We build robot cells that load wheel rims, rings and discs into lathes and balancing machines, and buy our grippers on a yearly framework order.
We ask for the design of a pneumatic three-finger gripper that centres round parts.

1. 150 a year, called off monthly, at no more than €4,800 each.
2. It grips outside diameters of 70 to 330 mm and bores of 120 to 370 mm without changed fingers, and reaches at least 80 mm along the part.
3. Payload 15 kg: with the fingers up, with them level, and hung below when a part is picked from above.
4. At least 65 N radially at each finger, at 6 bar and any size. Gripped parts are centred within 0.5 mm.
5. A full opening or closing takes 0.7 s.
6. With the fingers open, everything except hoses stays inside a 500 mm circle and 220 mm from the mounting face. Mass is at most 23 kg.
7. Our robot adapter is flat, with four M10 screws on a 164 x 120 mm rectangle and 14 mm centring sleeves at two opposite corners.
8. Air is 3 to 8 bar, filtered to 10 µm, in two 6 mm hoses with 4 mm branches. The 5/3 valve vents both lines in its centre. We need 24 V signals for "open" and "gripped" on three-pin M8 plugs.
9. The part stays gripped if the air or a hose fails, or the cell stops.
10. Off-centre, clamped parts may meet one finger first. At 8 bar this must do no damage.
11. Dust and oil mist, no water jets, 5 to 60 °C. One million cycles between seal changes; wearing parts come from catalogues.
12. The maker is a general engineering firm with sheet-metal, welding, machining and assembly shops. It has regular suppliers for castings, mouldings, forgings, gears, heat treatment and surface finishing.

## Design

**From part diameters to finger travel**

1. **Travel and worst load.** With 22 mm gripping pins, the parts ask for pin centres from radius 46 (outside 70) to 176 mm (outside 330). The worst load is one finger meeting a clamped part at 8 bar, because it then takes the whole drive.

2. **Swinging arms.** Straight jaws would need three guideways with 130 mm of travel, each covered against dust. A turning shaft needs one lip seal. I choose three arms, each with an upright pin.

3. **Arm geometry.** The pivots stand on radius 130 and the arms are 106 long. They swing from 15° to 115° off the line to the centre. The pins then move from radius 39 to 199, which covers outside diameters of 56 to 376 and bores of 100 to 420.

**Equal force at three fingers in a flat body**

4. **Two racks.** Each 35 mm cylinder gives 962 mm² x 0.6 MPa = 577 N. The racks push on opposite sides of one pinion, so their side loads cancel. A single cylinder of equal force needs a 49.5 mm bore, thickens the body and loads the pinion sideways.

5. **Idlers.** An 18-tooth pinion drives three 43-tooth idlers, and each idler turns a 26-tooth finger gear, all module 2. One large central gear would have a radius of 104. Cylinders driving it at its rim would run under the side pivots, where the shaft bearings reach down to 37 mm and the bores up to 42.5. Eighteen divides by three, so identical keyed gears give equal arm angles.

6. **Force and stroke.** The stroke is 26 x 1.745 = 45.4 mm. With 80% efficiency assumed, each finger gets 2 x 577 x 0.8 x 26 / 3 = 8.0 N m. The lever to the gripping force is 62.6 to 106 mm, so each pin gives 76 to 128 N.

7. **Gear steel.** If one finger takes all at 8 bar, 1,231 N passes through a 12 mm wide mesh. On the pinion that is 1,231 / (12 x 2 x 0.31) = 165 MPa at the tooth root. Case-hardened 16MnCr5 carries this and resists wear.

**One pin against the whole drive**

8. **Load at the pin.** With the arms wide open, the pin's tip sees 1,231 x 26 / 62.6 = 511 N.

9. **Shaft bearings.** A 6809 in the cover and an HK1412 needle bearing in the housing stand 26.5 apart. The pin load alone puts 511 x 126.5 / 26.5 = 2.4 kN on the needles and 2.95 kN on the 6809. The gear's push can raise the needles' share to 2.9 kN. Their static ratings are about 8.5 and 5.4 kN. The needle bearing is only 20 across, which leaves 2.8 mm of wall to the cylinders under the front finger.

10. **Arm and pin.** The arm is C45, 12.5 mm thick along its span. The pin is 42CrMo4 with a 14 mm bore. Bending at the bore's foot is 511 x 88 / 869 = 52 MPa. The pins sit in sockets under one M8 screw, so users can fit their own. The boss leaves a flat ledge 7.5 mm wide round each pin, on which a part can rest.

**A body without tooling or deep drilling**

11. **Two milled layers.** At 150 a year, a casting would add patterns and still need every seat and cylinder machined. For the price aim, housing and cover are milled from 6061-T6. Aluminium and pockets keep the mass down. The gears go in from above.

12. **Air lanes.** The front chambers need passages about 285 mm long. A 5 mm hole of that length is 57 diameters deep and means bought-in gun drilling. The price aim decides for two channels milled in the underside, closed by a laser-cut 304 plate, a nitrile gasket and eighteen M4 screws.

**Stopping, holding and sensing**

13. **End stops.** A shock absorber in each rear cap brakes the last 12 mm of one direction. At 8 bar it takes 2 x 770 N x 12 mm = 18.5 J, plus a little from the moving parts, against 30 J rated. Noses on the front caps stop the pistons 0.7 mm later if the absorbers are backed out.

14. **Loss of air.** Each main port has a pilot-operated check valve with a throttle. Its pilot hangs on the opposite line, so both valves shut when the lines vent.

15. **Signals.** Ring magnets on the rear pistons trip two switches in T-slots of the mounting face. One is set to "open", the other to the gripped part. The valves sit mostly under the body's side wings, and no cable passes a moving joint.

**Making**

- Housing: milled and bored; cylinders honed from end to end, then hard anodised as the running face. Bearing seats and dowel holes are bored in one set-up.
- Cover: milled, with bearing seats, dowel hole and dowel slot in one set-up from below.
- Channel plate and gasket: laser-cut.
- Racks: 42CrMo4, turned, milled, teeth cut and induction hardened; both pilots then ground in one holding.
- Pistons and caps: turned from 6061-T6, the caps anodised.
- Pinion, idlers and finger gears: turned, hobbed, case-hardened and ground in their seats.
- Finger shafts, idler bolts and pins: turned from tempered 42CrMo4 and ground. Shafts and pins are induction hardened where they run or grip.
- Arms: milled and blackened.
- Bought: bearings, seals, guide bands, magnets, absorbers, valves, switches and fasteners.

**Assembly and service**

1. Stick the gasket to the plate, screw the plate in, and plug the spare ports.
2. Press in the needle bearings and lay in the thrust washers.
3. Join each rack and its pistons on the bench. Slide it in from the front, fit the rear ring where its groove stands out behind, and slide it back.
4. Hold both racks by timing pins, then lower in the pinion, idlers and finger shafts.
5. Fit the cover on its dowels, screw it down and press in the lip seals.
6. Draw the timing pins and plug their holes. Fit caps, circlips and absorbers.
7. Mount arms and pins, check them on a ring gauge, then fit valves and switches.

For new piston seals, the arms, cover, pinion and end caps come off, and the racks slide out. Pins are changed from above. Vent both check valves by hand before service.

**Check against the brief**

- Volume: 150 a year is about 13 a month. No process needs dedicated tooling, but the shops' hours for 13 sets are still to be worked out.
- Price: not costed. Milled bodies, milled air lanes and identical gears serve it. Those hours and the bought parts have to be priced against the €4,800 before release.
- Diameters: met, outside 56 to 376 and bores 100 to 420. Reach along the part: met, 89 mm. Both hold for the plain pins; the stepped ones must still enter a 120 mm bore and leave 80 mm of reach.
- Payload, fingers up: met, with the part resting on the bosses. All 147 N on one ledge load that finger's bearings with 147 x 125 / 26.5 = 0.7 kN, against 5.4.
- Payload, fingers level: met at rest and 6 bar with one pin carrying the weight (the lowest outside a part, the highest in a bore) and the part's centre of mass within the pin's length. The drive holds 924 x 26 / 106 = 227 N against 147 N of weight. Missed when it rests on two pins: each carries the full weight, so 6 bar allows about 11.5 kg. The cylinders must grow: at rest this takes a bore of at least 35 x √(15 / 11.5) = 40 mm, and the robot's acceleration asks for more. At 3 bar the drive holds half, which would take 40 x √2 = 57 mm. Question to the buyer: at what acceleration and lowest pressure must 15 kg hold? Body height, mass, bearings and absorbers then have to be worked out again.
- Payload, picked from above: missed with plain pins. Friction holds 3 x 76 x 0.1 / 2 = 11 N, or 1.2 kg. Heavier parts need stepped pins in the same sockets, so these must replace the plain ones in every gripper we deliver. Their step holds only under an edge within reach, so it and the room it takes under a part have to be worked out for the buyer's tallest parts.
- Grip force: met by calculation, about 76 N at the least, against 65. The target still holds at 70% efficiency.
- Centring: to be tested. Three meshes with 0.18 mm of play each let a free pin move 0.54 x 106 / 26 = 2.2 mm; gripping takes it up to one side. The errors left in gears, keys and bearings have to be added up against the 0.5 mm first.
- 0.7 s: to be tested, set at the throttles.
- Envelope: met with the 35 mm cylinders, 443 mm circle and 196 mm high. That leaves 24 mm of height for larger ones.
- Mass: estimated at 19 to 20.5 kg with the 35 mm cylinders, to be weighed with the larger ones.
- Adapter, air and plugs: met for four M10 threads at 164 x 120 mm, two 14 mm sleeve seats, 6 and 4 mm hose ports, valves for 10 bar and three-pin M8 plugs. Smooth running at 3 bar is to be tested. The "gripped" switch must be set again for each part size.
- Holding without air: to be tested for leakage. The spare M5 ports bypass the check valves, so anyone using them needs an outside holding valve.
- One-finger load: met by calculation for the steady push of the 35 mm cylinders. Even without friction, the 6809 takes 2.95 / 0.8 = 3.7 of its 5.4 kN. Larger ones push at least 15 / 11.5 = 1.3 times as hard, which is still to be calculated for bearings, gears, arms and pins. The blow of a finger that arrives at speed is to be tested.
- Dust, oil mist and 5 to 60 °C: to be tested. The cover's seam has no gasket, so jets stay excluded.
- One million cycles: to be tested.
- Catalogue wearing parts: met for bearings, rings and lip seals. Missed for the gripping pins and the channel gasket, which are made to drawing. Question to the buyer: may these two come from us as stocked spares?

The model below still has the 35 mm cylinders and the plain pins. I won't release it for series making until larger cylinders and stepped pins are drawn, a trial gripper with both has carried 15 kg at the robot's acceleration and the lowest pressure agreed, hung and level on two pins, the price is worked out against the €4,800, and the buyer has agreed to the two spares.

design.py (build123d, millimetres) builds the pieces and their assembly, and ends with product, the parts list, where each made piece names the folder of its shop programs. Its other words: bodies: what moves as one, the first standing still; joins: how the copies of a body hold; joints: a tree, each at 0 in the pose drawn; flexible: thin and springy; stops: copies that meet at the end of a range; couples: gears, screws, belts and cables; followers: pushed along until they touch; cables: drawn only; order: each copy with the way it comes from, and how far; show: about six seconds of the product at work; carries: the load of its use; yearly: how many are made in a year; spec: the ratings, loads, sizes and flows of such a product; drives: what moves each axis; tools: tool points with their payload; tolerances: datums, sizes and fits that matter, by piece. Part 1 of 2:

FILE: design.py
"""Pneumatic three-finger centric gripper with swivel arms, size 350.

Two double-acting rack pistons turn a central pinion. Three idlers lead from it to
three finger shafts, whose arms swing their pins in step through 100 degrees.
"""
import math

from build123d import *


# Body. The origin is the centre of the three pivots, on the mounting face.
FRONT, BACK, WIDTH = -185, 165, 290
END_FLAT, CORNER_RUN, CORNER_R = 104, 36, 6
BLOCK_W = 184
Z_WING, Z_SEAM, Z_TOP = 33, 56, 79
COVER_H = Z_TOP - Z_SEAM
COVER_ROUND, EDGE = 5, 0.8
LEAD, SMALL_LEAD = 0.5, 0.3  # lead-in chamfers of seats and shaft ends
REAM_STOCK, REAM_ROOM = 0.2, 1  # a dowel hole's core is narrower and deeper by these

# Swing, as the angle between an arm and the line from its pivot to the centre
POSE = 24.5
CLOSED, SWING = 15, 100
SPOKES = (-90, 30, 150)

# Gear train
MODULE, PRESSURE_ANGLE, BACKLASH = 2, 20, 0.09  # teeth thinned to DIN 3967 cd25
PINION_TEETH, IDLER_TEETH, FINGER_TEETH = 18, 43, 26
PINION_R, IDLER_R, FINGER_R = (MODULE * n / 2 for n in (PINION_TEETH, IDLER_TEETH, FINGER_TEETH))
IDLER_CIRCLE = PINION_R + IDLER_R
PIVOT_CIRCLE = IDLER_CIRCLE + IDLER_R + FINGER_R
Z_FLOOR, Z_GEAR, GEAR_W, Z_CEILING = 51, 52, 12, 66
GEAR_ROOM, PINION_ROOM_D = 1.5, 42
TOOTH_LEAD = 1  # chamfer on the ends of the teeth, which slide into mesh
STROKE = FINGER_R * math.radians(SWING)

# Ball bearings: bore, outside, width, outside of the inner ring
B6902, B6203, B6809 = (15, 28, 7, 19.2), (17, 40, 12, 24.4), (45, 58, 7, 49)
BALL_6809 = 4
# Only the ring that turns is tight: shafts k5 in seats J6, idlers N7 on bolts g5. All have normal clearance.
JOURNAL_FIT, IDLER_FIT, BOLT_FIT = 0.01, 0.02, 0.01
# Needle bearing under each finger gear: bore, outside, width. Its cup is pressed in a seat R6, and its rollers run on a hardened journal h5.
# With the whole drive on one pin's tip it takes 2.9 kN of its static 8.5, the 6809 over it 2.9 of 5.4, and the idler's 6203 2.5 of 4.75.
HK1412, NEEDLE_FIT, NEEDLE_PLAY, Z_NEEDLES = (14, 20, 12), 0.03, 0.03, 37
THRUST_WASHER, THRUST_SEAT_D = (24, 42, 1.5), 42.2  # carries the finger by its gear
Z_THRUST = Z_GEAR - THRUST_WASHER[2]
DOWEL_FIT, PRESS_FIT, SLIP_FIT, SEAL_FIT = 0.02, 0.03, 0.03, 0.2
END_PLAY = 0.2  # of the pinion and the finger shafts, under the cover
RELIEF, ABUTMENT = 1, 2  # room under an inner ring, and the ledge under an outer ring
Z_PINION_BEARING = 7
SEAL_D, SEAL_H, SEAL_SEAT, SEAL_LEDGE_D = 52, 4, 4.5, 50.5  # lip seal 45 x 52 x 4
LIP_CONE_D, LIP_CONE_L = 41.5, 3  # the shaft's lead-in for its lip, to DIN 3760

# Cylinders. Each narrows in two steps, so that no ring is squeezed on its way over an edge: a cap's ring (36.8 across) passes
# the circlip groove in the mouth, and a piston's ring (35.7) the feed in the chamber. Cones to ISO 3601-2 lead them in.
BORE_X, BORE_Z, MOUTH_D, CLIP_DEPTH = 27, 25, 38, 9
BORE_D = 35  # H7 as hard anodised: it is honed right through, larger by what the coat grows
CHAMBER_D, CHAMBER_Y, CONE_RISE, CONE_ANGLE = 36, 127.5, 0.5, 15
CONE_L = CONE_RISE / math.tan(math.radians(CONE_ANGLE))
CLIP_GROOVE_D, CLIP_GROOVE_W, CLIP_T = 40, 1.6, 1.5  # DIN 472 38 x 1.5
CAP_DEPTH = CLIP_DEPTH + CLIP_GROOVE_W
CAP_FLANGE_D, CAP_FLANGE_L, CAP_PLAY, FRONT_CAP_L, REAR_CAP_L = 37.85, 5, 0.08, 16, 19
CAP_RING, CAP_GROOVE_D, CAP_GROOVE_W, CAP_GROOVE_AT = (32, 2), 32.8, 2.7, 10
CAP_NOSE_D, CAP_NOSE_L, PULLER_M, PULLER_DEPTH = 18, 25, 5, 8
# A spanner holds each rear cap by the flats of its boss while its shock absorber is set and locked
CAP_BOSS_D, CAP_BOSS_L, CAP_FLATS, CAP_FLATS_L, CAP_THREAD, CAP_HOLE_D = 24, 19, 21, 8, 24, 14.5
ABSORBER_M, ABSORBER_PITCH, ABSORBER_L, ABSORBER_STROKE = 14, 1.5, 70, 12

# Rack and pistons
RACK_D, RACK_L, RACK_GAPS = 31.75, 130, 13
RACK_PITCH_X = BORE_X - PINION_R
RACK_FLAT_X = RACK_PITCH_X + MODULE
RACK_PITCH = math.pi * MODULE
RACK_SHIFT = math.remainder(FINGER_R * math.radians(CLOSED + SWING / 2), RACK_PITCH)
PILOT_D, PILOT_L, STUD_M, STUD_L, STUD_EDGE, NECK_D, NECK_L = 16, 4, 12, 22, 1.2, 9.4, 4
PISTON_D, PISTON_L, PISTON_THREAD = 34.7, 39, 25
PISTON_NOSE_D, PISTON_NOSE_L, PISTON_HEX = 19.8, 6, 17
BAND_GROOVE_D, BAND_W, BAND_AT, TAPE_W, BAND_PLAY = 32, 10, 4, 9.7, 0.08
PISTON_RING, RING_GROOVE_D, RING_GROOVE_W, RING_GROOVE_AT = (29.5, 3), 29.7, 4, 31
MAGNET_D, MAGNET_BORE, MAGNET_H = 30, 20, 5
STOP_Y = RACK_L / 2 + PISTON_L + PISTON_NOSE_L + STROKE / 2
RACK_Y = FINGER_R * math.radians(POSE - CLOSED) - STROKE / 2
TIMING_D, TIMING_DEPTH = 4.2, 5  # a pin of 4 through the housing sets each rack's place and turns its teeth inward

# Air. The main ports are drilled straight into the rear chambers. From there two lanes lead to the front chambers;
# they are milled channels under a narrow plate in place of gun-drilled holes
SPARE_PORT_X, SPARE_PORT_Z, SPARE_PORT_M = 47.5, 10.5, 5
LANE_X, CHANNEL_W, Z_LANE = 56, 6.35, 8
FEED_D, NEAR_FEED_Y, FAR_FEED_Y = 4, -133, -154
RISER_D, PORT_Y, PORT_Z, PORT_FEED_D, DIRECT_PORT_X = 5, 131.5, 18, 6, 78
G18, G18_PITCH, G18_CORE, PORT_THREAD = 9.728, 0.907, 8.8, 9  # G1/8 to ISO 228
PORT_DEPTH, PORT_FEED_DEPTH = 38, 51
SPARE_THREAD, PLUG_L, PLUG_SUNK = 7, 5, 0.8
PLATE_LEG, PLATE_FRONT, PLATE_FORK, PLATE_BACK, PLATE_T, PLATE_R = 33, -171, -115, 149, 3.42, 8
Z_PLATE, PLATE_GAP = 3.8, 0.4
GASKET_T, GASKET_SEAT, GASKET_LAND, GASKET_GAP = 2, 1.6, 3.5, 0.8
PLATE_SCREW_ASIDE, PLATE_SCREW_Y, PLATE_SCREW_PITCH, PLATE_THREAD = 10.5, -122, 44, 8

# Mounting face, with a T-slot for a switch along the whole stroke of each rear piston
MOUNT_X, MOUNT_Y, MOUNT_M, MOUNT_THREAD, SLEEVE_D, SLEEVE_DEPTH = 82, 60, 10, 20, 14, 4
SLOT_X, SLOT_END_Y, SLOT_NECK, SLOT_W, SLOT_LIP, SLOT_DEPTH = 15, 70, 5.2, 6.5, 1.4, 4.8  # cylinder sensor slot, type 8

# Cover screws, dowels and lightening pockets
HUB_SCREW_R, RIM_SCREW_R, FRONT_SCREW = 26, 141, (56, -137)
REAR_SCREW, DOWEL_AT = (86, 104), ((100, -152), (-100, 132))
HEAD_SUNK = 0.4
RIM_THREAD, HUB_THREAD = 15.5, 9
DOWEL_D, DOWEL_L, DOWEL_DEPTH = 6, 16, 8.5
DOWEL_SLOT = 2  # the cover's seat for the rear dowel is longer by this, along the line of both dowels
SEAT_POSITION, SLOT_PLACE = 0.04, 0.03  # the zone of dowel holes and bearing seats, and plus or minus for the slot's flank
POCKET_X, POCKET_Y, POCKET_R, POCKET_WALL, SCREW_BOSS_R = (54, 137), (-140, 26), 8, 4, 9
REAR_POCKET_W, REAR_POCKET_Y, IDLER_RECESS_D = 150, (82, 132), 60
Z_POCKET, Z_ROOF = 37.5, 74

# Idler and its bolt
IDLER_SHOULDER, IDLER_HUB_D, IDLER_H = 1, 50, 17
IDLER_HOLE_D, IDLER_HOLE_R, IDLER_HOLES = 9, 30.5, 8
IDLER_CLIP_D, IDLER_CLIP_W, IDLER_CLIP_T = 42.5, 1.85, 1.75  # DIN 472 40 x 1.75
BOLT_PILOT_D, BOLT_PILOT_L, BOLT_COLLAR_D, BOLT_PROUD, BOLT_THREAD = 12, 6, 23, 0.1, 15
Z_IDLER_BEARING = Z_GEAR + IDLER_SHOULDER
WASHER_BORE, WASHER_D, WASHER_T = 6.6, 22, 2  # ISO 7094 M6

# Pinion and finger shaft
PINION_SHOULDER_D, PINION_SHOULDER_L = 17.5, 1
GEAR_SEAT_D, COLLAR_D = 22, 47
KEY_W, KEY_L, KEYSEAT, KEYWAY = 6, 10, 3.5, 2.8  # DIN 6885 A 6 x 6 x 10
SPIGOT_D, SPIGOT_H, FLANGE_THREAD = 16, 3, 9.5
FLANGE_PCD, Z_ARM = 34, 80
ARM_DOWEL_D, ARM_DOWEL_L, ARM_DOWEL_DEPTH = 5, 12, 6.5

# Arm and pin
ARM_L, ROOT_R, TIP_R, ARM_T, BOSS_H = 106, 27, 22, 15, 27
ARM_ROUND, BOSS_ROUND, FADE_FROM, FADE_TO = 2, 3, 76, 100
PAD_L, PAD_RUN, PAD_H = 27, 18, 2.5
PIN_D, PIN_BORE, PIN_H, PIN_EDGE = 22, 14, 89, 1
SOCKET, PIN_FLOOR, PIN_M = 12, 13, 8

# Screws: pitch, clearance hole, head diameter, hexagon socket
THREAD = {3: (0.5, 3.4, 5.5, 2.5), 4: (0.7, 4.5, 7, 3), 5: (0.8, 5.5, 8.5, 4), 6: (1, 6.6, 10, 5), 8: (1.25, 9, 13, 6), 10: (1.5, 11, 16, 8), 12: (1.75, 13.5, 18, 10)}
COUNTERBORE = {5: 9.5, 6: 11}
SUNK_HEAD_D = 8.96  # ISO 10642 M4
BASE = (Align.CENTER, Align.CENTER, Align.MIN)


def polar(radius, angle):
    return radius * math.cos(math.radians(angle)), radius * math.sin(math.radians(angle))


def both_sides(x, y):
    return [(x, y), (-x, y)]


PIVOTS = [polar(PIVOT_CIRCLE, a) for a in SPOKES]
IDLERS = [polar(IDLER_CIRCLE, a) for a in SPOKES]
DOWEL_ANGLE = math.degrees(math.atan2(DOWEL_AT[1][1] - DOWEL_AT[0][1], DOWEL_AT[1][0] - DOWEL_AT[0][0]))
HUB_SCREWS = [polar(HUB_SCREW_R, a + 180) for a in SPOKES]
RIM_SCREWS = [polar(RIM_SCREW_R, a + 180) for a in SPOKES] + both_sides(*FRONT_SCREW) + both_sides(*REAR_SCREW)
FLANGE_SCREWS = [polar(FLANGE_PCD / 2, 45 + 90 * k) for k in range(4)]
ARM_DOWEL = (FLANGE_PCD / 2, 0)
SLEEVES = [(MOUNT_X, MOUNT_Y), (-MOUNT_X, -MOUNT_Y)]
MOUNTS = SLEEVES + [(-x, y) for x, y in SLEEVES]
TIMING_HOLES = [(BORE_X, RACK_Y), (-BORE_X, -RACK_Y)]
# The plate's screws stand left and right of each lane in turn, and before and behind the crossings
LEG_SCREWS = [(LANE_X - PLATE_SCREW_ASIDE * (-1) ** k, y) for k, y in enumerate(range(PLATE_SCREW_Y, PLATE_BACK, PLATE_SCREW_PITCH))]
PLATE_SCREWS = [p for x, y in LEG_SCREWS for p in both_sides(x, y)] + [(0, PLATE_SCREW_Y)] + [(x, FAR_FEED_Y - PLATE_SCREW_ASIDE) for x in (-LANE_X, 0, LANE_X)]
# The left lane opens the gripper (rear left and front right chamber), the right lane closes it
LANES = [((x, FAR_FEED_Y), (x, PORT_Y)) for x in (-LANE_X, LANE_X)]
FEEDS = [(BORE_X, NEAR_FEED_Y), (-BORE_X, FAR_FEED_Y)]
CROSSINGS = [((-LANE_X, NEAR_FEED_Y), FEEDS[0]), ((LANE_X, FAR_FEED_Y), FEEDS[1]), ((-LANE_X, FAR_FEED_Y), (-SPARE_PORT_X, FAR_FEED_Y))]
GASKET_LINES = LANES + [CROSSINGS[0], both_sides(LANE_X, FAR_FEED_Y)]


# ---------------------------------------------------------------- features

def point_length(d):
    """The cone of a 118 degree drill."""
    return d / 2 / math.tan(math.radians(59))


def drilled_depth(depth, pitch):
    """How deep the core hole of a blind thread goes at its full diameter."""
    return depth + 2 * pitch


class Turned(BasePartObject):
    """A profile of (radius, z) points, revolved about Z."""

    def __init__(self, profile, mode=Mode.ADD):
        section = Face(Wire.make_polygon([(r, 0, z) for r, z in profile]))
        super().__init__(Solid.revolve(section, 360, Axis.Z), mode=mode)


class Bore(Turned):
    """A hole down from the face, with a lead-in chamfer, and a flat floor or a drill's point."""

    def __init__(self, d, depth, lead=0.0, point=False):
        mouth = [(d / 2 + lead, 0), (d / 2, -lead)] if lead else [(d / 2, 0)]
        super().__init__([(0, 0), *mouth, (d / 2, -depth), (0, -depth - point * point_length(d))], Mode.SUBTRACT)


class Groove(Turned):
    """A square groove between two diameters."""

    def __init__(self, inner, outer, at, width):
        super().__init__([(inner / 2, at), (outer / 2, at), (outer / 2, at + width), (inner / 2, at + width)], Mode.SUBTRACT)


class TappedHole(Turned):
    """A blind thread, drawn at its major diameter, over its core hole."""

    def __init__(self, d, depth, pitch=None):
        pitch = pitch or THREAD[d][0]
        core, drilled = round(d - pitch, 1), drilled_depth(depth, pitch)
        super().__init__([(0, 0), (d / 2, 0), (d / 2, -depth), (core / 2, -depth), (core / 2, -drilled), (0, -drilled - point_length(core))], Mode.SUBTRACT)


class DowelHole(Turned):
    """A reamed blind hole over its core hole."""

    def __init__(self, d, depth):
        core, drilled = round(d - REAM_STOCK, 1), depth + REAM_ROOM
        super().__init__([(0, 0), (d / 2 + SMALL_LEAD, 0), (d / 2, -SMALL_LEAD), (d / 2, -depth), (core / 2, -depth), (core / 2, -drilled), (0, -drilled - point_length(core))], Mode.SUBTRACT)


class GearTeeth(BaseSketchObject):
    """An involute spur gear with a tooth on +X, and the root that a hob to ISO 53 leaves."""

    def __init__(self, teeth):
        pitch_r, alpha, step = MODULE * teeth / 2, math.radians(PRESSURE_ANGLE), 360 / teeth
        tip_r, root_r, hob_r = pitch_r + MODULE, pitch_r - 1.25 * MODULE, 0.38 * MODULE
        depth = pitch_r - root_r - hob_r
        aside = RACK_PITCH / 4 + BACKLASH / 2 - depth * math.tan(alpha) - hob_r / math.cos(alpha)

        def involute(r):
            beta = math.acos(pitch_r * math.cos(alpha) / r)
            return r, math.degrees((RACK_PITCH / 2 - BACKLASH) / (2 * pitch_r) + math.tan(alpha) - alpha - math.tan(beta) + beta)

        def trochoid(slope):
            rolled = depth / math.tan(slope)
            x, y = pitch_r - depth - hob_r * math.sin(slope), rolled + hob_r * math.cos(slope)
            return math.hypot(x, y), step / 2 - math.degrees(math.atan2(y, x) - (rolled - aside) / pitch_r)

        root = [trochoid(alpha + (math.pi / 2 - alpha) * k ** 2 / 25) for k in range(6)]
        flank = [root[0]] + [involute(root[0][0] + (tip_r - root[0][0]) * k / 6) for k in range(1, 7)]
        edges = []
        for at in (step * k for k in range(teeth)):
            edges += [Edge.make_spline([Vector(*polar(r, at + side * a)) for r, a in curve]) for side in (-1, 1) for curve in (root, flank)]
            edges.append(Edge.make_three_point_arc(*(polar(tip_r, at + side * flank[-1][1]) for side in (-1, 0, 1))))
            edges.append(Edge.make_three_point_arc(*(polar(root_r, at + a) for a in (root[-1][1], step / 2, step - root[-1][1]))))
        super().__init__(Face(Wire(edges)))


def tooth_ends(teeth, low, high):
    """The blank that a gear's teeth are cut in, with its two chamfers."""
    r, over = MODULE * (teeth / 2 + 1) - TOOTH_LEAD, 2 * TOOTH_LEAD
    return [(0, low), (r, low), (r + over, low + over), (r + over, high - over), (r, high), (0, high)]


def under(z, places):
    return Locations(*[Location((x, y, z), (180, 0, 0)) for x, y in places])


def on_top(z, places):
    return Locations(*[(x, y, z) for x, y in places])


def on_end(y, places):
    """Places (x, z) on the front or the back face."""
    return Locations(*[Location((x, y, z), (90 if y < 0 else -90, 0, 0)) for x, z in places])


def on_sides(x, y, z):
    return Locations(Location((x, y, z), (0, 90, 0)), Location((-x, y, z), (0, -90, 0)))


# ---------------------------------------------------------------- outlines

def body_outline(width=WIDTH):
    run = CORNER_RUN * (width - END_FLAT) / (WIDTH - END_FLAT)
    right = [(END_FLAT / 2, FRONT), (width / 2, FRONT + run), (width / 2, BACK - run), (END_FLAT / 2, BACK)]
    with BuildSketch() as outline:
        Polygon(*right, *[(-x, y) for x, y in reversed(right)], align=None)
        fillet(outline.vertices(), CORNER_R)
    return outline.sketch


def gear_room():
    with BuildSketch() as room:
        Circle(PINION_ROOM_D / 2)
        with Locations(*IDLERS):
            Circle(IDLER_R + MODULE + GEAR_ROOM)
        with Locations(*PIVOTS):
            Circle(FINGER_R + MODULE + GEAR_ROOM)
    return room.sketch


def side_pockets():
    (x0, x1), (y0, y1) = POCKET_X, POCKET_Y
    boss_x, boss_y = polar(RIM_SCREW_R, SPOKES[2] + 180)
    step_x, step_y = FRONT_SCREW[0] + SCREW_BOSS_R, FRONT_SCREW[1] + 2 * POCKET_R + SCREW_BOSS_R
    with BuildSketch() as pockets:
        Polygon((step_x, y0), (x1, y0), (x1, y1), (x0, y1), (x0, step_y), (step_x, step_y - (step_x - x0)), align=None)
        with Locations(IDLERS[1]):
            Circle(IDLER_R + MODULE + GEAR_ROOM + POCKET_WALL, mode=Mode.SUBTRACT)
        SlotCenterPoint((x1, boss_y), (boss_x, boss_y), 2 * SCREW_BOSS_R, mode=Mode.SUBTRACT)
        fillet([v for v in pockets.vertices() if abs(v.X - boss_x) > 0.01], POCKET_R)
        mirror(about=Plane.YZ)
    return pockets.sketch


def rear_pocket():
    with BuildSketch() as pocket:
        with Locations((0, sum(REAR_POCKET_Y) / 2)):
            RectangleRounded(REAR_POCKET_W, REAR_POCKET_Y[1] - REAR_POCKET_Y[0], POCKET_R)
    return pocket.sketch


def dowel_slot(lead=0.0):
    with BuildSketch() as slot:
        with Locations(DOWEL_AT[1]):
            SlotCenterToCenter(DOWEL_SLOT, DOWEL_D + SLIP_FIT + 2 * lead, rotation=DOWEL_ANGLE)
    return slot.sketch


def plate_outline(gap=0.0):
    """Two legs over the lanes, joined in front over the crossings."""
    inner, outer = LANE_X - PLATE_LEG / 2, LANE_X + PLATE_LEG / 2
    right = [(outer, PLATE_FRONT), (outer, PLATE_BACK), (inner, PLATE_BACK), (inner, PLATE_FORK)]
    with BuildSketch() as outline:
        Polygon(*right, *[(-x, y) for x, y in reversed(right)], align=None)
        fillet(outline.vertices(), PLATE_R)
        if gap:
            offset(amount=gap)
    return outline.sketch


def switch_slots(width):
    with BuildSketch() as slots:
        with Locations(*both_sides(SLOT_X, BACK)):
            SlotCenterToCenter(2 * (BACK - SLOT_END_Y), width, rotation=90)
    return slots.sketch


def piston_hexagon():
    with BuildSketch() as hexagon:
        RegularPolygon(PISTON_HEX / 2, 6, major_radius=False)
    return hexagon.sketch


def cap_flats():
    with BuildSketch() as flats:
        Rectangle(CAP_FLATS, CAP_BOSS_D + 2 * LEAD)
    return flats.sketch


def channels(lines, land=0.0):
    with BuildSketch() as slots:
        for (x0, y0), (x1, y1) in lines:
            with Locations(((x0 + x1) / 2, (y0 + y1) / 2)):
                SlotCenterToCenter(math.hypot(x1 - x0, y1 - y0), CHANNEL_W + 2 * land, rotation=90 * (x0 == x1))
    return slots.sketch


def arm_outline():
    lean = math.degrees(math.asin((ROOT_R - TIP_R) / ARM_L))
    (rx, ry), (tx, ty) = polar(ROOT_R, 90 - lean), polar(TIP_R, 90 - lean)
    with BuildSketch() as outline:
        with BuildLine():
            ThreePointArc((rx, ry), (-ROOT_R, 0), (rx, -ry))
            Line((rx, -ry), (ARM_L + tx, -ty))
            ThreePointArc((ARM_L + tx, -ty), (ARM_L + TIP_R, 0), (ARM_L + tx, ty))
            Line((ARM_L + tx, ty), (rx, ry))
        make_face()
    return outline.sketch


def boss_outline():
    with BuildSketch() as outline:
        with Locations((ARM_L, 0)):
            Circle(TIP_R)
    return outline.sketch


def arm_round_path():
    """The edge that the arm's top is rounded along. It leaves the flanks before the boss, so the round fades out."""
    lean = math.asin((ROOT_R - TIP_R) / ARM_L)
    flank = lambda x: (ROOT_R - x * math.sin(lean)) / math.cos(lean)
    start = ROOT_R * math.sin(lean)
    side = [(start, flank(start)), (FADE_FROM, flank(FADE_FROM)), (FADE_TO, flank(FADE_TO) + 1.5 * ARM_ROUND), (ARM_L + 2 * TIP_R, ROOT_R)]
    with BuildSketch() as outline:
        with BuildLine():
            ThreePointArc(side[0], (-ROOT_R, 0), (start, -flank(start)))
            Polyline(*side, *[(x, -y) for x, y in reversed(side)])
        make_face()
    return outline.sketch


# ---------------------------------------------------------------- made pieces

def cylinder_end(y):
    """From an end face inward: mouth, shoulder, cone, chamber, and the cone into the bore."""
    mouth, chamber, shoulder, floor = MOUTH_D / 2, CHAMBER_D / 2, -CAP_DEPTH - CAP_FLANGE_L, CHAMBER_Y - abs(y)
    return [(0, 0), (mouth + LEAD, 0), (mouth, -LEAD), (mouth, shoulder), (chamber + CONE_RISE, shoulder), (chamber, shoulder - CONE_L),
            (chamber, floor), (BORE_D / 2, floor - CONE_L), (0, floor - CONE_L)]


def make_housing():
    block, wings, room, pockets = body_outline(BLOCK_W), body_outline(), gear_room(), side_pockets()
    recess, gasket_seat = plate_outline(PLATE_GAP), channels(GASKET_LINES, GASKET_LAND + GASKET_GAP)
    lanes, slot_necks, slots = channels(LANES), switch_slots(SLOT_NECK), switch_slots(SLOT_W)
    with BuildPart() as housing:
        extrude(block, Z_WING, dir=(0, 0, 1))
        extrude(Pos(Z=Z_WING) * wings, Z_SEAM - Z_WING, dir=(0, 0, 1))
        levels = housing.edges().group_by(Axis.Z)
        chamfer(levels[0] + levels[-1], EDGE)

        # Gear room, bearing seats and lightening pockets
        extrude(Pos(Z=Z_SEAM) * room, Z_SEAM - Z_FLOOR, dir=(0, 0, -1), mode=Mode.SUBTRACT)
        extrude(Pos(Z=Z_SEAM) * pockets, Z_SEAM - Z_POCKET, dir=(0, 0, -1), mode=Mode.SUBTRACT)
        well_floor = Z_PINION_BEARING + B6902[2]
        with Locations((0, 0, Z_FLOOR)):
            Bore(PINION_ROOM_D, Z_FLOOR - well_floor)
        with Locations((0, 0, well_floor)):
            Bore(B6902[1], B6902[2], LEAD)
            Bore(B6902[1] - 2 * ABUTMENT, B6902[2] + RELIEF)
        with on_top(Z_FLOOR, PIVOTS):
            Bore(THRUST_SEAT_D, Z_FLOOR - Z_THRUST)
        with on_top(Z_THRUST, PIVOTS):
            Bore(HK1412[1] - NEEDLE_FIT, Z_THRUST - Z_NEEDLES, LEAD)
            Bore(HK1412[1] - 2 * ABUTMENT, Z_THRUST - Z_NEEDLES + RELIEF)
        with on_top(Z_FLOOR, IDLERS):
            Bore(BOLT_PILOT_D, BOLT_PILOT_L, LEAD)
            TappedHole(6, BOLT_PILOT_L + BOLT_THREAD)
        with on_top(Z_SEAM, RIM_SCREWS):
            TappedHole(6, RIM_THREAD)
        with on_top(Z_SEAM, HUB_SCREWS):
            TappedHole(5, HUB_THREAD)
        with on_top(Z_SEAM, DOWEL_AT):
            DowelHole(DOWEL_D - DOWEL_FIT, DOWEL_DEPTH)

        # Cylinder bores, with a cap seat and a circlip groove at each end
        bores = both_sides(BORE_X, BORE_Z)
        with on_end(FRONT, bores):
            Bore(BORE_D, BACK - FRONT)
        for y in (FRONT, BACK):
            with on_end(y, bores):
                Turned(cylinder_end(y), Mode.SUBTRACT)
                Groove(BORE_D, CLIP_GROOVE_D, -CAP_DEPTH, CLIP_GROOVE_W)
        with under(0, TIMING_HOLES):
            Bore(SPARE_PORT_M, BORE_Z / 2)

        # Air channels under the plate; the gasket's slots alone pass under the bores
        for sketch, z in ((recess, Z_PLATE), (gasket_seat, Z_PLATE + GASKET_SEAT), (lanes, Z_LANE)):
            extrude(sketch, z, dir=(0, 0, 1), mode=Mode.SUBTRACT)
        with under(Z_PLATE, PLATE_SCREWS):
            TappedHole(4, PLATE_THREAD)
        with under(0, FEEDS):
            Bore(FEED_D, BORE_Z / 2, point=True)
        with under(0, both_sides(SPARE_PORT_X, FAR_FEED_Y)):
            Bore(FEED_D, SPARE_PORT_Z, point=True)
        with under(0, both_sides(LANE_X, PORT_Y)):
            Bore(RISER_D, PORT_Z, point=True)

        # Spare ports in the front face
        with on_end(FRONT, both_sides(SPARE_PORT_X, SPARE_PORT_Z)):
            Bore(SPARE_PORT_M, SPARE_THREAD)
            Bore(SPARE_PORT_M - THREAD[SPARE_PORT_M][0], FAR_FEED_Y - FRONT, point=True)

        # Main and direct ports, mounting threads and switch slots
        with on_sides(BLOCK_W / 2, PORT_Y, PORT_Z):
            Bore(G18, PORT_THREAD)
            Bore(G18_CORE, PORT_DEPTH, point=True)
            Bore(PORT_FEED_D, PORT_FEED_DEPTH, point=True)
        with under(0, both_sides(DIRECT_PORT_X, PORT_Y)):
            Bore(SPARE_PORT_M, SPARE_THREAD)
            Bore(SPARE_PORT_M - THREAD[SPARE_PORT_M][0], PORT_Z, point=True)
        with under(0, MOUNTS):
            TappedHole(MOUNT_M, SLEEVE_DEPTH + MOUNT_THREAD)
        with under(0, SLEEVES):
            Bore(SLEEVE_D, SLEEVE_DEPTH, LEAD)
        extrude(slot_necks, SLOT_DEPTH, dir=(0, 0, 1), mode=Mode.SUBTRACT)
        extrude(Pos(Z=SLOT_LIP) * slots, SLOT_DEPTH - SLOT_LIP, dir=(0, 0, 1), mode=Mode.SUBTRACT)
    return housing.part


def make_cover():
    """The origin lies on the seam."""
    outline, room, pockets, rear = body_outline(), gear_room(), side_pockets(), rear_pocket()
    slot, slot_mouth = dowel_slot(), dowel_slot(SMALL_LEAD)
    ceiling, roof = Z_CEILING - Z_SEAM, Z_ROOF - Z_SEAM
    with BuildPart() as cover:
        extrude(outline, COVER_H, dir=(0, 0, 1))
        fillet(cover.edges().group_by(Axis.Z)[-1], COVER_ROUND)
        chamfer(cover.edges().group_by(Axis.Z)[0], LEAD)
        for size, places in ((6, RIM_SCREWS), (5, HUB_SCREWS)):
            with on_top(COVER_H, places):
                Bore(THREAD[size][1], COVER_H)
                Bore(COUNTERBORE[size], size + HEAD_SUNK)

        # Gear room, bearing and seal seats, dowel hole and slot, and lightening pockets
        for sketch, depth in ((room, ceiling), (pockets, roof), (rear, roof)):
            extrude(sketch, depth, dir=(0, 0, 1), mode=Mode.SUBTRACT)
        with under(ceiling, IDLERS):
            Bore(IDLER_RECESS_D, roof - ceiling)
        with under(ceiling, PIVOTS):
            Bore(B6809[1], B6809[2] + END_PLAY, SMALL_LEAD)
            Bore(SEAL_LEDGE_D, COVER_H)
        with on_top(COVER_H, PIVOTS):
            Bore(SEAL_D, SEAL_SEAT, LEAD)
        with under(ceiling, [(0, 0)]):
            Bore(B6902[1], B6902[2] + END_PLAY, LEAD)
            Bore(B6902[1] - 2 * ABUTMENT, B6902[2] + END_PLAY + RELIEF)
        with under(0, DOWEL_AT[:1]):
            DowelHole(DOWEL_D + SLIP_FIT, DOWEL_DEPTH)
        extrude(slot, DOWEL_DEPTH, dir=(0, 0, 1), mode=Mode.SUBTRACT)
        extrude(slot_mouth, SMALL_LEAD, taper=45, mode=Mode.SUBTRACT)
    return cover.part


def make_channel_plate():
    """The origin lies on the outer face."""
    outline = plate_outline()
    with BuildPart() as plate:
        extrude(outline, PLATE_T, dir=(0, 0, 1))
        with under(0, PLATE_SCREWS):
            Bore(THREAD[4][1], PLATE_T, (SUNK_HEAD_D - THREAD[4][1]) / 2)
    return plate.part


def make_channel_gasket():
    """Of self-adhesive sheet. It is stuck on the plate from its carrier, and goes in with the plate."""
    outline, slots = channels(GASKET_LINES, GASKET_LAND), channels(LANES + CROSSINGS)
    with BuildPart() as gasket:
        extrude(outline, GASKET_T, dir=(0, 0, 1))
        extrude(slots, GASKET_T, dir=(0, 0, 1), mode=Mode.SUBTRACT)
    return gasket.part


def rack_gaps():
    return [RACK_SHIFT + RACK_PITCH * (k - RACK_GAPS // 2) for k in range(RACK_GAPS)]


def rack_end():
    """From the stud's tip to the rack's body."""
    end, pilot, tip = RACK_L / 2, (PILOT_D - SLIP_FIT) / 2, RACK_L / 2 + STUD_L
    neck = end + PILOT_L
    return [(STUD_M / 2 - STUD_EDGE, tip), (STUD_M / 2, tip - STUD_EDGE), (STUD_M / 2, neck), (pilot - LEAD, neck), (pilot, neck - LEAD), (pilot, end),
            (RACK_D / 2 - LEAD, end), (RACK_D / 2, end - LEAD)]


def make_rack():
    """Along Z, with its teeth toward +X."""
    end, tip, neck = rack_end(), RACK_L / 2 + STUD_L, RACK_L / 2 + PILOT_L
    slope, gap = math.tan(math.radians(PRESSURE_ANGLE)), (RACK_PITCH / 2 + BACKLASH) / 2
    root, crest = RACK_PITCH_X - 1.25 * MODULE, RACK_FLAT_X
    root_w, crest_w = gap - 1.25 * MODULE * slope, gap + MODULE * slope
    with BuildPart() as rack:
        Turned([(0, tip), *end, *[(r, -z) for r, z in reversed(end)], (0, -tip)])
        for at in (neck, -neck - NECK_L):
            Groove(NECK_D, STUD_M, at, NECK_L)
        with BuildSketch(Plane.XZ):
            with Locations((RACK_FLAT_X + RACK_D / 2, 0)):
                Rectangle(RACK_D, RACK_L)
            with Locations(*[(0, z) for z in rack_gaps()]):
                Polygon((root, -root_w), (crest, -crest_w), (crest, crest_w), (root, root_w), align=None)
        extrude(amount=RACK_D, both=True, mode=Mode.SUBTRACT)
        with Locations(Location((0, -RACK_D / 2, 0), (90, 0, 0))):
            Bore(TIMING_D, TIMING_DEPTH, point=True)
    return rack.part


PISTON_TOP = PISTON_L + PISTON_NOSE_L


def piston_profile():
    r, nose = PISTON_D / 2, PISTON_NOSE_D / 2
    return [(r - LEAD, 0), (r, LEAD), (r, PISTON_L - LEAD), (r - LEAD, PISTON_L), (nose, PISTON_L), (nose, PISTON_TOP - LEAD), (nose - LEAD, PISTON_TOP)]


def make_piston():
    """The face that bears on the rack lies at z = 0. The nose is a hexagon for a socket; its corners centre the magnet."""
    hexagon = piston_hexagon()
    with BuildPart() as piston:
        Turned([(0, 0), *piston_profile(), (0, PISTON_TOP)])
        Groove(BAND_GROOVE_D, PISTON_D, BAND_AT, BAND_W)
        Groove(RING_GROOVE_D, PISTON_D, RING_GROOVE_AT, RING_GROOVE_W)
        with under(0, [(0, 0)]):
            Bore(PILOT_D, PILOT_L + LEAD, LEAD)
            TappedHole(STUD_M, PISTON_THREAD)
        with BuildSketch(Plane.XY.offset(PISTON_L)):
            Circle(PISTON_D / 2)
            add(hexagon, mode=Mode.SUBTRACT)
        extrude(amount=PISTON_NOSE_L, mode=Mode.SUBTRACT)
    return piston.part


def cap_profile(length):
    """From the flange's outer face at z = 0 inward."""
    flange, seat = CAP_FLANGE_D / 2, (CHAMBER_D - CAP_PLAY) / 2
    return [(flange - SMALL_LEAD, 0), (flange, SMALL_LEAD), (flange, CAP_FLANGE_L), (seat, CAP_FLANGE_L), (seat, length - LEAD), (seat - LEAD, length)]


def front_cap_profile():
    nose, tip = CAP_NOSE_D / 2, FRONT_CAP_L + CAP_NOSE_L
    return [*cap_profile(FRONT_CAP_L), (nose, FRONT_CAP_L), (nose, tip - LEAD), (nose - LEAD, tip)]


def rear_cap_profile():
    boss = CAP_BOSS_D / 2
    return [(boss - LEAD, -CAP_BOSS_L), (boss, LEAD - CAP_BOSS_L), (boss, 0), *cap_profile(REAR_CAP_L)]


def make_front_cap():
    with BuildPart() as cap:
        Turned([(0, 0), *front_cap_profile(), (0, FRONT_CAP_L + CAP_NOSE_L)])
        Groove(CAP_GROOVE_D, MOUTH_D, CAP_GROOVE_AT, CAP_GROOVE_W)
        with under(0, [(0, 0)]):
            TappedHole(PULLER_M, PULLER_DEPTH)  # thread for a puller
    return cap.part


def make_rear_cap():
    flats = cap_flats()
    with BuildPart() as cap:
        Turned([(0, -CAP_BOSS_L), *rear_cap_profile(), (0, REAR_CAP_L)])
        Groove(CAP_GROOVE_D, MOUTH_D, CAP_GROOVE_AT, CAP_GROOVE_W)
        with Locations((0, 0, REAR_CAP_L)):
            Bore(ABSORBER_M, REAR_CAP_L + CAP_BOSS_L)
            Bore(CAP_HOLE_D, REAR_CAP_L + CAP_BOSS_L - CAP_THREAD)
        with BuildSketch(Plane.XY.offset(-CAP_BOSS_L)):
            Circle(CAP_BOSS_D)
            add(flats, mode=Mode.SUBTRACT)
        extrude(amount=CAP_FLATS_L, mode=Mode.SUBTRACT)
    return cap.part


PINION_L = Z_CEILING + B6902[2] - Z_PINION_BEARING
PINION_FACE = (B6902[2] + PINION_SHOULDER_L, PINION_L - B6902[2] - PINION_SHOULDER_L)


def pinion_profile(body):
    """body: the points from the lower face of the teeth to the upper one."""
    journal, shoulder, (low, high) = (B6902[0] + JOURNAL_FIT) / 2, PINION_SHOULDER_D / 2, PINION_FACE
    return [(journal - LEAD, 0), (journal, LEAD), (journal, B6902[2]), (shoulder, B6902[2]), (shoulder, low), *body, (shoulder, high),
            (shoulder, PINION_L - B6902[2]), (journal, PINION_L - B6902[2]), (journal, PINION_L - LEAD), (journal - LEAD, PINION_L)]


def make_pinion():
    low, high = PINION_FACE
    with BuildPart() as pinion:
        with BuildSketch(Plane.XY.offset(low)):
            GearTeeth(PINION_TEETH)
        extrude(amount=high - low, dir=(0, 0, 1))
        Turned(tooth_ends(PINION_TEETH, low, high), Mode.INTERSECT)
        Turned([(0, 0), *pinion_profile([]), (0, PINION_L)])
    return pinion.part


IDLER_HOLES_AT = [polar(IDLER_HOLE_R, 360 * k / IDLER_HOLES) for k in range(IDLER_HOLES)]


def idler_hub():
    """From its top down to the web."""
    hub = IDLER_HUB_D / 2
    return [(hub - LEAD, IDLER_H), (hub, IDLER_H - LEAD), (hub, GEAR_W + LEAD), (hub + LEAD, GEAR_W)]


def make_idler():
    with BuildPart() as idler:
        with BuildSketch():
            GearTeeth(IDLER_TEETH)
            with Locations(*IDLER_HOLES_AT):
                Circle(IDLER_HOLE_D / 2, mode=Mode.SUBTRACT)
        extrude(amount=GEAR_W, dir=(0, 0, 1))
        Turned(tooth_ends(IDLER_TEETH, 0, GEAR_W), Mode.INTERSECT)
        Turned([(0, IDLER_H), *idler_hub(), (0, GEAR_W)])
        with Locations((0, 0, IDLER_H)):
            Bore(B6203[1] - 2 * ABUTMENT, IDLER_H)
            Bore(B6203[1] - IDLER_FIT, IDLER_H - IDLER_SHOULDER, SMALL_LEAD)
        Groove(B6203[1] - ABUTMENT, IDLER_CLIP_D, IDLER_SHOULDER + B6203[2], IDLER_CLIP_W)
    return idler.part


BOLT_COLLAR_H = Z_IDLER_BEARING - Z_FLOOR
BOLT_LOW, BOLT_TOP = LEAD - BOLT_PILOT_L, BOLT_COLLAR_H + B6203[2] + BOLT_PROUD


def idler_bolt_profile():
    pilot, collar, journal = (BOLT_PILOT_D - SLIP_FIT) / 2, BOLT_COLLAR_D / 2, (B6203[0] - BOLT_FIT) / 2
    return [(pilot - LEAD, BOLT_LOW), (pilot, BOLT_LOW + LEAD), (pilot, 0), (collar, 0), (collar, BOLT_COLLAR_H),
            (journal, BOLT_COLLAR_H), (journal, BOLT_TOP - LEAD), (journal - LEAD, BOLT_TOP)]


def make_idler_bolt():
    """The collar's underside lies at z = 0. The washer is drawn down on the bolt itself, just clear of the bearing."""
    hole = THREAD[6][1] / 2
    with BuildPart() as bolt:
        Turned([(hole, BOLT_LOW), *idler_bolt_profile(), (hole, BOLT_TOP)])
    return bolt.part


def make_finger_gear():
    with BuildPart() as gear:
        with BuildSketch():
            GearTeeth(FINGER_TEETH)
        extrude(amount=GEAR_W, dir=(0, 0, 1))
        Turned(tooth_ends(FINGER_TEETH, 0, GEAR_W), Mode.INTERSECT)
        with Locations((0, 0, GEAR_W)):
            Bore(GEAR_SEAT_D, GEAR_W, LEAD)
        Box(GEAR_SEAT_D / 2 + KEYWAY, KEY_W, GEAR_W, align=(Align.MIN, Align.CENTER, Align.MIN), mode=Mode.SUBTRACT)
    return gear.part


# Heights on the finger shaft, from its lower end
SHAFT_SEAT, SHAFT_COLLAR, SHAFT_JOURNAL, SHAFT_FLANGE = (z - Z_NEEDLES for z in (Z_FLOOR, Z_GEAR + GEAR_W, Z_CEILING, Z_ARM))
SHAFT_KEY, SHAFT_L = SHAFT_COLLAR - GEAR_W / 2, SHAFT_FLANGE + SPIGOT_H


def finger_shaft_profile():
    low, seat, collar = HK1412[0] / 2, (GEAR_SEAT_D + PRESS_FIT) / 2, COLLAR_D / 2
    high, spigot = (B6809[0] + JOURNAL_FIT) / 2, (SPIGOT_D - SLIP_FIT) / 2
    return [(low - LEAD, 0), (low, LEAD), (low, SHAFT_SEAT), (seat - SMALL_LEAD, SHAFT_SEAT), (seat, SHAFT_SEAT + SMALL_LEAD), (seat, SHAFT_COLLAR),
            (collar, SHAFT_COLLAR), (collar, SHAFT_JOURNAL), (high, SHAFT_JOURNAL), (high, SHAFT_FLANGE - LIP_CONE_L), (LIP_CONE_D / 2, SHAFT_FLANGE),
            (spigot, SHAFT_FLANGE), (spigot, SHAFT_L - LEAD), (spigot - LEAD, SHAFT_L)]


def keyseat():
    with BuildSketch(Plane.YZ.offset(GEAR_SEAT_D / 2 - KEYSEAT)) as slot:
        with Locations((0, SHAFT_KEY)):
            SlotOverall(KEY_L, KEY_W, rotation=90)
    return slot.sketch


def make_finger_shaft():
    """Its upper end is the rotary flange. Keyseat and dowel point along the arm, +X."""
    slot = keyseat()
    with BuildPart() as shaft:
        Turned([(0, 0), *finger_shaft_profile(), (0, SHAFT_L)])
        with on_top(SHAFT_FLANGE, FLANGE_SCREWS):
            TappedHole(6, FLANGE_THREAD)
        with on_top(SHAFT_FLANGE, [ARM_DOWEL]):
            DowelHole(ARM_DOWEL_D - DOWEL_FIT, ARM_DOWEL_DEPTH)
        extrude(slot, KEY_W, mode=Mode.SUBTRACT)
    return shaft.part


def make_arm():
    """From the pivot along +X, with the face that bears on the flange at z = 0."""
    outline, rounded = arm_outline(), arm_round_path()
    with BuildPart() as boss:
        Cylinder(TIP_R, BOSS_H - ARM_T, rotation=(0, 0, 180), align=BASE)
        fillet(boss.edges().group_by(Axis.Z)[-1], BOSS_ROUND)
    with BuildPart() as arm:
        extrude(rounded, ARM_T, dir=(0, 0, 1))
        fillet(arm.edges().group_by(Axis.Z)[-1], ARM_ROUND)
        extrude(outline, ARM_T, dir=(0, 0, 1), mode=Mode.INTERSECT)
        with Locations((ARM_L, 0, ARM_T)):
            add(boss.part)
        with BuildSketch(Plane.XZ):
            Polygon((PAD_L, 0), (ARM_L + ROOT_R, 0), (ARM_L + ROOT_R, PAD_H), (PAD_L + PAD_RUN, PAD_H), align=None)
        extrude(amount=ROOT_R, both=True, mode=Mode.SUBTRACT)
        with on_top(ARM_T, FLANGE_SCREWS):
            Bore(THREAD[6][1], ARM_T)
            Bore(COUNTERBORE[6], 6 + HEAD_SUNK)

        # Pin socket, flange recess and dowel hole
        with Locations((ARM_L, 0, BOSS_H)):
            Bore(PIN_D, SOCKET, LEAD)
            Bore(PIN_M, BOSS_H)
        with under(0, [(0, 0)]):
            Bore(SPIGOT_D, SPIGOT_H + LEAD, LEAD)
        with under(0, [ARM_DOWEL]):
            DowelHole(ARM_DOWEL_D + SLIP_FIT, ARM_DOWEL_DEPTH)
    return arm.part


PIN_L = SOCKET + PIN_H


def pin_profile():
    r = (PIN_D - SLIP_FIT) / 2
    return [(r - PIN_EDGE, 0), (r, PIN_EDGE), (r, PIN_L - PIN_EDGE), (r - PIN_EDGE, PIN_L)]


def make_pin():
    with BuildPart() as pin:
        Turned([(0, 0), *pin_profile(), (0, PIN_L)])
        with Locations((0, 0, PIN_L)):
            Bore(PIN_BORE, PIN_L - PIN_FLOOR)
            Bore(THREAD[PIN_M][1], PIN_L)
    return pin.part


# ---------------------------------------------------------------- bought pieces

def hex_socket(across, top, depth):
    with BuildSketch(Plane.XY.offset(top)) as socket:
        RegularPolygon(across / 2, 6, major_radius=False)
    return Solid.extrude(socket.sketch.face(), (0, 0, -depth))


def make_cap_screw(d, length):
    head, socket = THREAD[d][2] / 2, hex_socket(THREAD[d][3], d, 0.55 * d)
    with BuildPart() as screw:
        Turned([(0, -length), (d / 2 - 0.6, -length), (d / 2, 0.6 - length), (d / 2, 0), (head, 0), (head, 0.9 * d), (head - d / 12, d), (0, d)])
        add(socket, mode=Mode.SUBTRACT)
    return screw.part


def make_countersunk_screw(d, length):
    socket = hex_socket(2.5, 0, 1.8)
    with BuildPart() as screw:
        Turned([(0, -length), (d / 2 - 0.4, -length), (d / 2, 0.4 - length), (d / 2, (d - SUNK_HEAD_D) / 2), (SUNK_HEAD_D / 2, 0), (0, 0)])
        add(socket, mode=Mode.SUBTRACT)
    return screw.part


def make_set_screw(d, length):
    socket = hex_socket(d / 2, 0, min(0.6 * d, 0.4 * length))
    with BuildPart() as screw:
        Turned([(0, -length), (d / 2 - 0.6, -length), (d / 2, 0.6 - length), (d / 2, 0), (0, 0)])
        add(socket, mode=Mode.SUBTRACT)
    return screw.part


def make_nut(d, across, height):
    with BuildPart() as nut:
        with BuildSketch():
            RegularPolygon(across / 2, 6, major_radius=False)
        extrude(amount=height)
        Turned([(d / 2, 0), (across / 2, 0), (0.6 * across, 0.08 * across), (0.6 * across, height - 0.08 * across), (across / 2, height), (d / 2, height)], Mode.INTERSECT)
    return nut.part


def make_dowel(d, length):
    with BuildPart() as dowel:
        Cylinder(d / 2, length, align=BASE)
        chamfer(dowel.edges().filter_by(GeomType.CIRCLE), d / 10)
    return dowel.part


def make_ring(bore, outside, height):
    with BuildPart() as ring:
        Turned([(bore / 2, 0), (outside / 2, 0), (outside / 2, height), (bore / 2, height)])
    return ring.part


def ball_track(bearing, ball):
    bore, outside, width, _ = bearing
    return Pos(Z=width / 2) * Solid.make_torus((bore + outside) / 4, ball / 2)


def make_inner_ring(bearing, ball=None):
    bore, _, width, ring = bearing
    with BuildPart() as inner:
        Turned([(bore / 2 + 0.3, 0), (ring / 2, 0), (ring / 2, width), (bore / 2 + 0.3, width), (bore / 2, width - 0.3), (bore / 2, 0.3)])
        if ball:
            add(ball_track(bearing, ball + SLIP_FIT), mode=Mode.SUBTRACT)
    return inner.part


def make_outer_ring(bearing, ball=None):
    """With its balls and seals. Where the balls alone keep the ring on the inner one, they stand into its groove."""
    _, outside, width, ring = bearing
    r, inside = outside / 2, ring / 2 + 0.2
    with BuildPart() as outer:
        Turned([(inside, 0), (r - 0.3, 0), (r, 0.3), (r, width - 0.3), (r - 0.3, width), (inside, width)])
        if ball:
            add(ball_track(bearing, ball))
    return outer.part


def make_needle_bearing():
    """The drawn cup with its rollers."""
    bore, outside, width = HK1412
    with BuildPart() as bearing:
        Cylinder(outside / 2, width, align=BASE)
        Cylinder((bore + NEEDLE_PLAY) / 2, width, align=BASE, mode=Mode.SUBTRACT)
        chamfer(bearing.edges().filter_by(GeomType.CIRCLE), LEAD)
    return bearing.part


def make_o_ring(bore, cord):
    with BuildPart() as ring:
        Torus((bore + cord) / 2, cord / 2)
    return ring.part


def make_lip_seal():
    lip, r = B6809[0] / 2, (SEAL_D + SEAL_FIT) / 2
    with BuildPart() as seal:
        Turned([(r, 0), (r, SEAL_H), (lip + 0.8, SEAL_H), (lip - 0.2, 1.2), (lip + 0.6, 0.6), (lip + 1.6, SEAL_H - 1.2), (r - 1.1, SEAL_H - 1.2), (r - 1.1, 0)])
    return seal.part


def make_guide_band():
    with BuildPart() as band:
        Turned([(BAND_GROOVE_D / 2, 0), ((BORE_D - BAND_PLAY) / 2, 0), ((BORE_D - BAND_PLAY) / 2, TAPE_W), (BAND_GROOVE_D / 2, TAPE_W)])
        Box(BORE_D, 1.5, BAND_W, align=(Align.MIN, Align.CENTER, Align.MIN), mode=Mode.SUBTRACT)
    return band.part


def make_circlip(groove_d, thickness):
    """DIN 472, as it sits in its groove, with its gap toward +Y."""
    r = groove_d / 2
    lugs = both_sides(0.25 * r, 0.8 * r)
    with BuildPart() as clip:
        with BuildSketch():
            Circle(r)
            with Locations((0, 0.03 * r)):
                Circle(0.84 * r, mode=Mode.SUBTRACT)
            with Locations(*lugs):
                Circle(0.13 * r)
                Circle(0.06 * r, mode=Mode.SUBTRACT)
            with Locations((0, r)):
                Rectangle(0.3 * r, r, mode=Mode.SUBTRACT)
        extrude(amount=thickness)
    return clip.part


def make_key():
    """Its underside lies at x = 0, its length along Z."""
    with BuildPart() as key:
        with BuildSketch(Plane.YZ):
            SlotOverall(KEY_L, KEY_W, rotation=90)
        extrude(amount=KEY_W)
    return key.part


VALVE_THREAD, VALVE_D, VALVE_BODY, VALVE_HEX, VALVE_L = 6, 14, 33, 12, 39
OUTLET_AT, OUTLET_D, OUTLET_L, HOSE_D, VALVE_BORE = 10.5, 12.5, 23, 6, 4.2
PILOT_PORT_AT, PILOT_PORT_D, PILOT_HOSE_D = 26, 10.5, 4

def make_flow_valve():
    """A hollow screw with its slotted needle, in a swivel body whose supply and pilot ports point along +Y.
    Its throttle, check valve and pilot piston are left out"""
    body, slot = VALVE_D / 2, 1
    with BuildPart() as valve:
        with BuildSketch(Plane.XY.offset(VALVE_BODY)):
            RegularPolygon(VALVE_HEX / 2, 6, major_radius=False)
        extrude(amount=VALVE_L - VALVE_BODY)
        Turned([(0, -VALVE_THREAD), (G18 / 2, -VALVE_THREAD), (G18 / 2, 0), (body, 0), (body, VALVE_BODY), (0, VALVE_BODY)])
        for at, r, hose in ((OUTLET_AT, OUTLET_D / 2, HOSE_D), (PILOT_PORT_AT, PILOT_PORT_D / 2, PILOT_HOSE_D)):
            with Locations(Location((0, OUTLET_L, at), (-90, 0, 0))):
                Turned([(0, 0), (r - 1, 0), (r - 1, -1.5), (r - 2, -1.5), (r - 2, -3), (r, -3), (r, -OUTLET_L), (0, -OUTLET_L)])
                Bore(hose, OUTLET_L - body - 1)
        with Locations(Location((0, OUTLET_L, OUTLET_AT), (-90, 0, 0))):
            Bore(VALVE_BORE, OUTLET_L)
        with under(-VALVE_THREAD, [(0, 0)]):
            Bore(VALVE_BORE + 1, VALVE_THREAD + OUTLET_AT + VALVE_BORE)
        with Locations((0, 0, VALVE_L)):
            Bore(HOSE_D, slot)
            Box(HOSE_D - slot, slot, 4 * slot, mode=Mode.SUBTRACT)
    return valve.part


STOP_COLLAR_D, STOP_COLLAR_L, ABSORBER_SOCKET = 12, 4, 6
ROD_D, ROD_L, ROD_HEAD_D, ROD_HEAD_L, ROD_PLAY = 4, 30, 8, 3, 0.06


def make_absorber():
    """The body. Its collar, at z = 0, is the fixed stop; the rod's head sinks into it."""
    r, collar, socket = ABSORBER_M / 2, STOP_COLLAR_D / 2, hex_socket(ABSORBER_SOCKET, ABSORBER_L, ABSORBER_SOCKET)
    with BuildPart() as body:
        Turned([(0, 0), (collar, 0), (collar, STOP_COLLAR_L), (r, STOP_COLLAR_L + 1), (r, ABSORBER_L - 1), (r - 1, ABSORBER_L), (0, ABSORBER_L)])
        with under(0, [(0, 0)]):
            Bore(ROD_HEAD_D + LEAD, ROD_HEAD_L + LEAD)
            Bore(ROD_D + ROD_PLAY, ROD_L + LEAD)
        add(socket, mode=Mode.SUBTRACT)
    return body.part


def make_absorber_rod():
    """The face of its head lies at z = 0. Its piston, oil and return spring are left out"""
    head = ROD_HEAD_D / 2
    with BuildPart() as rod:
        Turned([(0, 0), (head - LEAD, 0), (head, LEAD), (head, ROD_HEAD_L), (ROD_D / 2, ROD_HEAD_L), (ROD_D / 2, ROD_L), (0, ROD_L)])
    return rod.part


SWITCH_L, SWITCH_PLAY, SWITCH_SENSES_AT, SWITCH_SCREW_AT, SWITCH_M, SWITCH_SCREW_L = 30, 0.3, 8, 22, 3, 4
WIRE_D, M8_PLUG_D, M8_PLUG_L = 2.6, 10, 32


def make_switch():
    """Along +Y from its tip, as it lies in its slot. Its screw bears on the slot's floor and lifts its shoulders against the lips."""
    with BuildPart() as switch:
        for width, low in ((SLOT_NECK, SWITCH_PLAY), (SLOT_W, SLOT_LIP)):
            with Locations((0, 0, low)):
                Box(width - SWITCH_PLAY, SWITCH_L, SLOT_DEPTH - SWITCH_PLAY - low, align=(Align.CENTER, Align.MIN, Align.MIN))
        with under(0, [(0, SWITCH_SCREW_AT)]):
            Bore(SWITCH_M, SLOT_DEPTH)
    return switch.part


def make_m8_plug():
    """Three pins, to IEC 61076-2-104, which also key it. The lead enters at z = 0."""
    r, thread, end = M8_PLUG_D / 2, 4, M8_PLUG_L
    with BuildPart() as plug:
        Turned([(0, 0), (WIRE_D, 0), (r, 10), (r, end - 7), (thread, end - 7), (thread, end), (thread - 1.1, end), (thread - 1.1, end - 6), (0, end - 6)])
        with on_top(end - 6, [(0, 1.7), (1.7, 0), (-1.7, 0)]):
            Cylinder(0.5, 5, align=BASE)
    return plug.part


# ---------------------------------------------------------------- assembly

PINION_TURN = POSE * FINGER_TEETH / PINION_TEETH
IDLER_TURN = -POSE * FINGER_TEETH / IDLER_TEETH
FINGER_RANGE = [CLOSED - POSE, CLOSED + SWING - POSE]
SHUT, OPEN = RACK_RANGE = [FINGER_R * math.radians(a) for a in FINGER_RANGE]
GRIPPED = OPEN / 2  # on a part of 250 across
TO_BACK, TO_FRONT, UPSIDE_DOWN = Rot(-90, 0, 0), Rot(90, 0, 0), Rot(180, 0, 0)

fingers = [Pos(*p) * Rot(Z=a + 180 + POSE) for p, a in zip(PIVOTS, SPOKES)]
idlers = [Pos(*p) * Rot(Z=a + 180 + IDLER_TURN) for p, a in zip(IDLERS, SPOKES)]
racks = [Rot(Z=a) * Pos(BORE_X, RACK_Y, BORE_Z) * TO_BACK * Rot(Z=180) for a in (0, 180)]
# Right front, right rear, left front, left rear
pistons = [rack * end * Pos(Z=RACK_L / 2) for rack, ends in zip(racks, ((UPSIDE_DOWN, Pos()), (Pos(), UPSIDE_DOWN))) for end in ends]
front_caps = [Pos(x, FRONT + CAP_DEPTH, z) * TO_BACK for x, z in both_sides(BORE_X, BORE_Z)]
rear_caps = [Pos(x, BACK - CAP_DEPTH, z) * TO_FRONT for x, z in both_sides(BORE_X, BORE_Z)]
plugs = [Pos(x, FRONT + PLUG_SUNK, z) * TO_FRONT for x, z in both_sides(SPARE_PORT_X, SPARE_PORT_Z)]
plugs += [Pos(x, y, PLUG_SUNK) * UPSIDE_DOWN for x, y in both_sides(DIRECT_PORT_X, PORT_Y) + TIMING_HOLES]
absorbers = [Pos(x, STOP_Y, z) * TO_BACK for x, z in both_sides(BORE_X, BORE_Z)]
RODS_OUT = [min(gap, ABSORBER_STROKE) for gap in (OPEN, -SHUT)]
# The right switch lies under its magnet when the gripper is open, the left one when it stands on the part
SWITCH_TIP_Y = STOP_Y - PISTON_NOSE_L + MAGNET_H / 2 - SWITCH_SENSES_AT
switches = [Pos(SLOT_X, SWITCH_TIP_Y), Pos(-SLOT_X, SWITCH_TIP_Y + SHUT - GRIPPED)]
M8_PLUG_AT = (42, BACK + 28, M8_PLUG_D / 2)
m8_plugs = [Pos(s * M8_PLUG_AT[0], *M8_PLUG_AT[1:]) * Rot(0, s * 90, 0) for s in (1, -1)]
Z_WASHER = Z_FLOOR + BOLT_TOP
Z_PIN = Z_ARM + BOSS_H - SOCKET
SEAL_NUT_AF, SEAL_NUT_H = 19, 8

if __name__ == "__main__":
    rack, piston, front_cap, rear_cap = make_rack(), make_piston(), make_front_cap(), make_rear_cap()
    idler, idler_bolt, finger_gear, finger_shaft = make_idler(), make_idler_bolt(), make_finger_gear(), make_finger_shaft()
    arm, pin, key, lip_seal, guide_band = make_arm(), make_pin(), make_key(), make_lip_seal(), make_guide_band()
    inner, outer = ({b: make(b, ball) for b, ball in ((B6902, None), (B6203, None), (B6809, BALL_6809))} for make in (make_inner_ring, make_outer_ring))
    needle_bearing, thrust_washer = make_needle_bearing(), make_ring(*THRUST_WASHER)
    m6x35, m6x30, m6x16 = (make_cap_screw(6, length) for length in (35, 30, 16))
    m5x25, m8x25 = make_cap_screw(5, 25), make_cap_screw(PIN_M, 25)
    plate_screw, plug = make_countersunk_screw(4, 10), make_set_screw(SPARE_PORT_M, PLUG_L)
    absorber, absorber_rod, sealing_nut = make_absorber(), make_absorber_rod(), make_nut(ABSORBER_M, SEAL_NUT_AF, SEAL_NUT_H)
    piston_ring, cap_ring = make_o_ring(*PISTON_RING), make_o_ring(*CAP_RING)
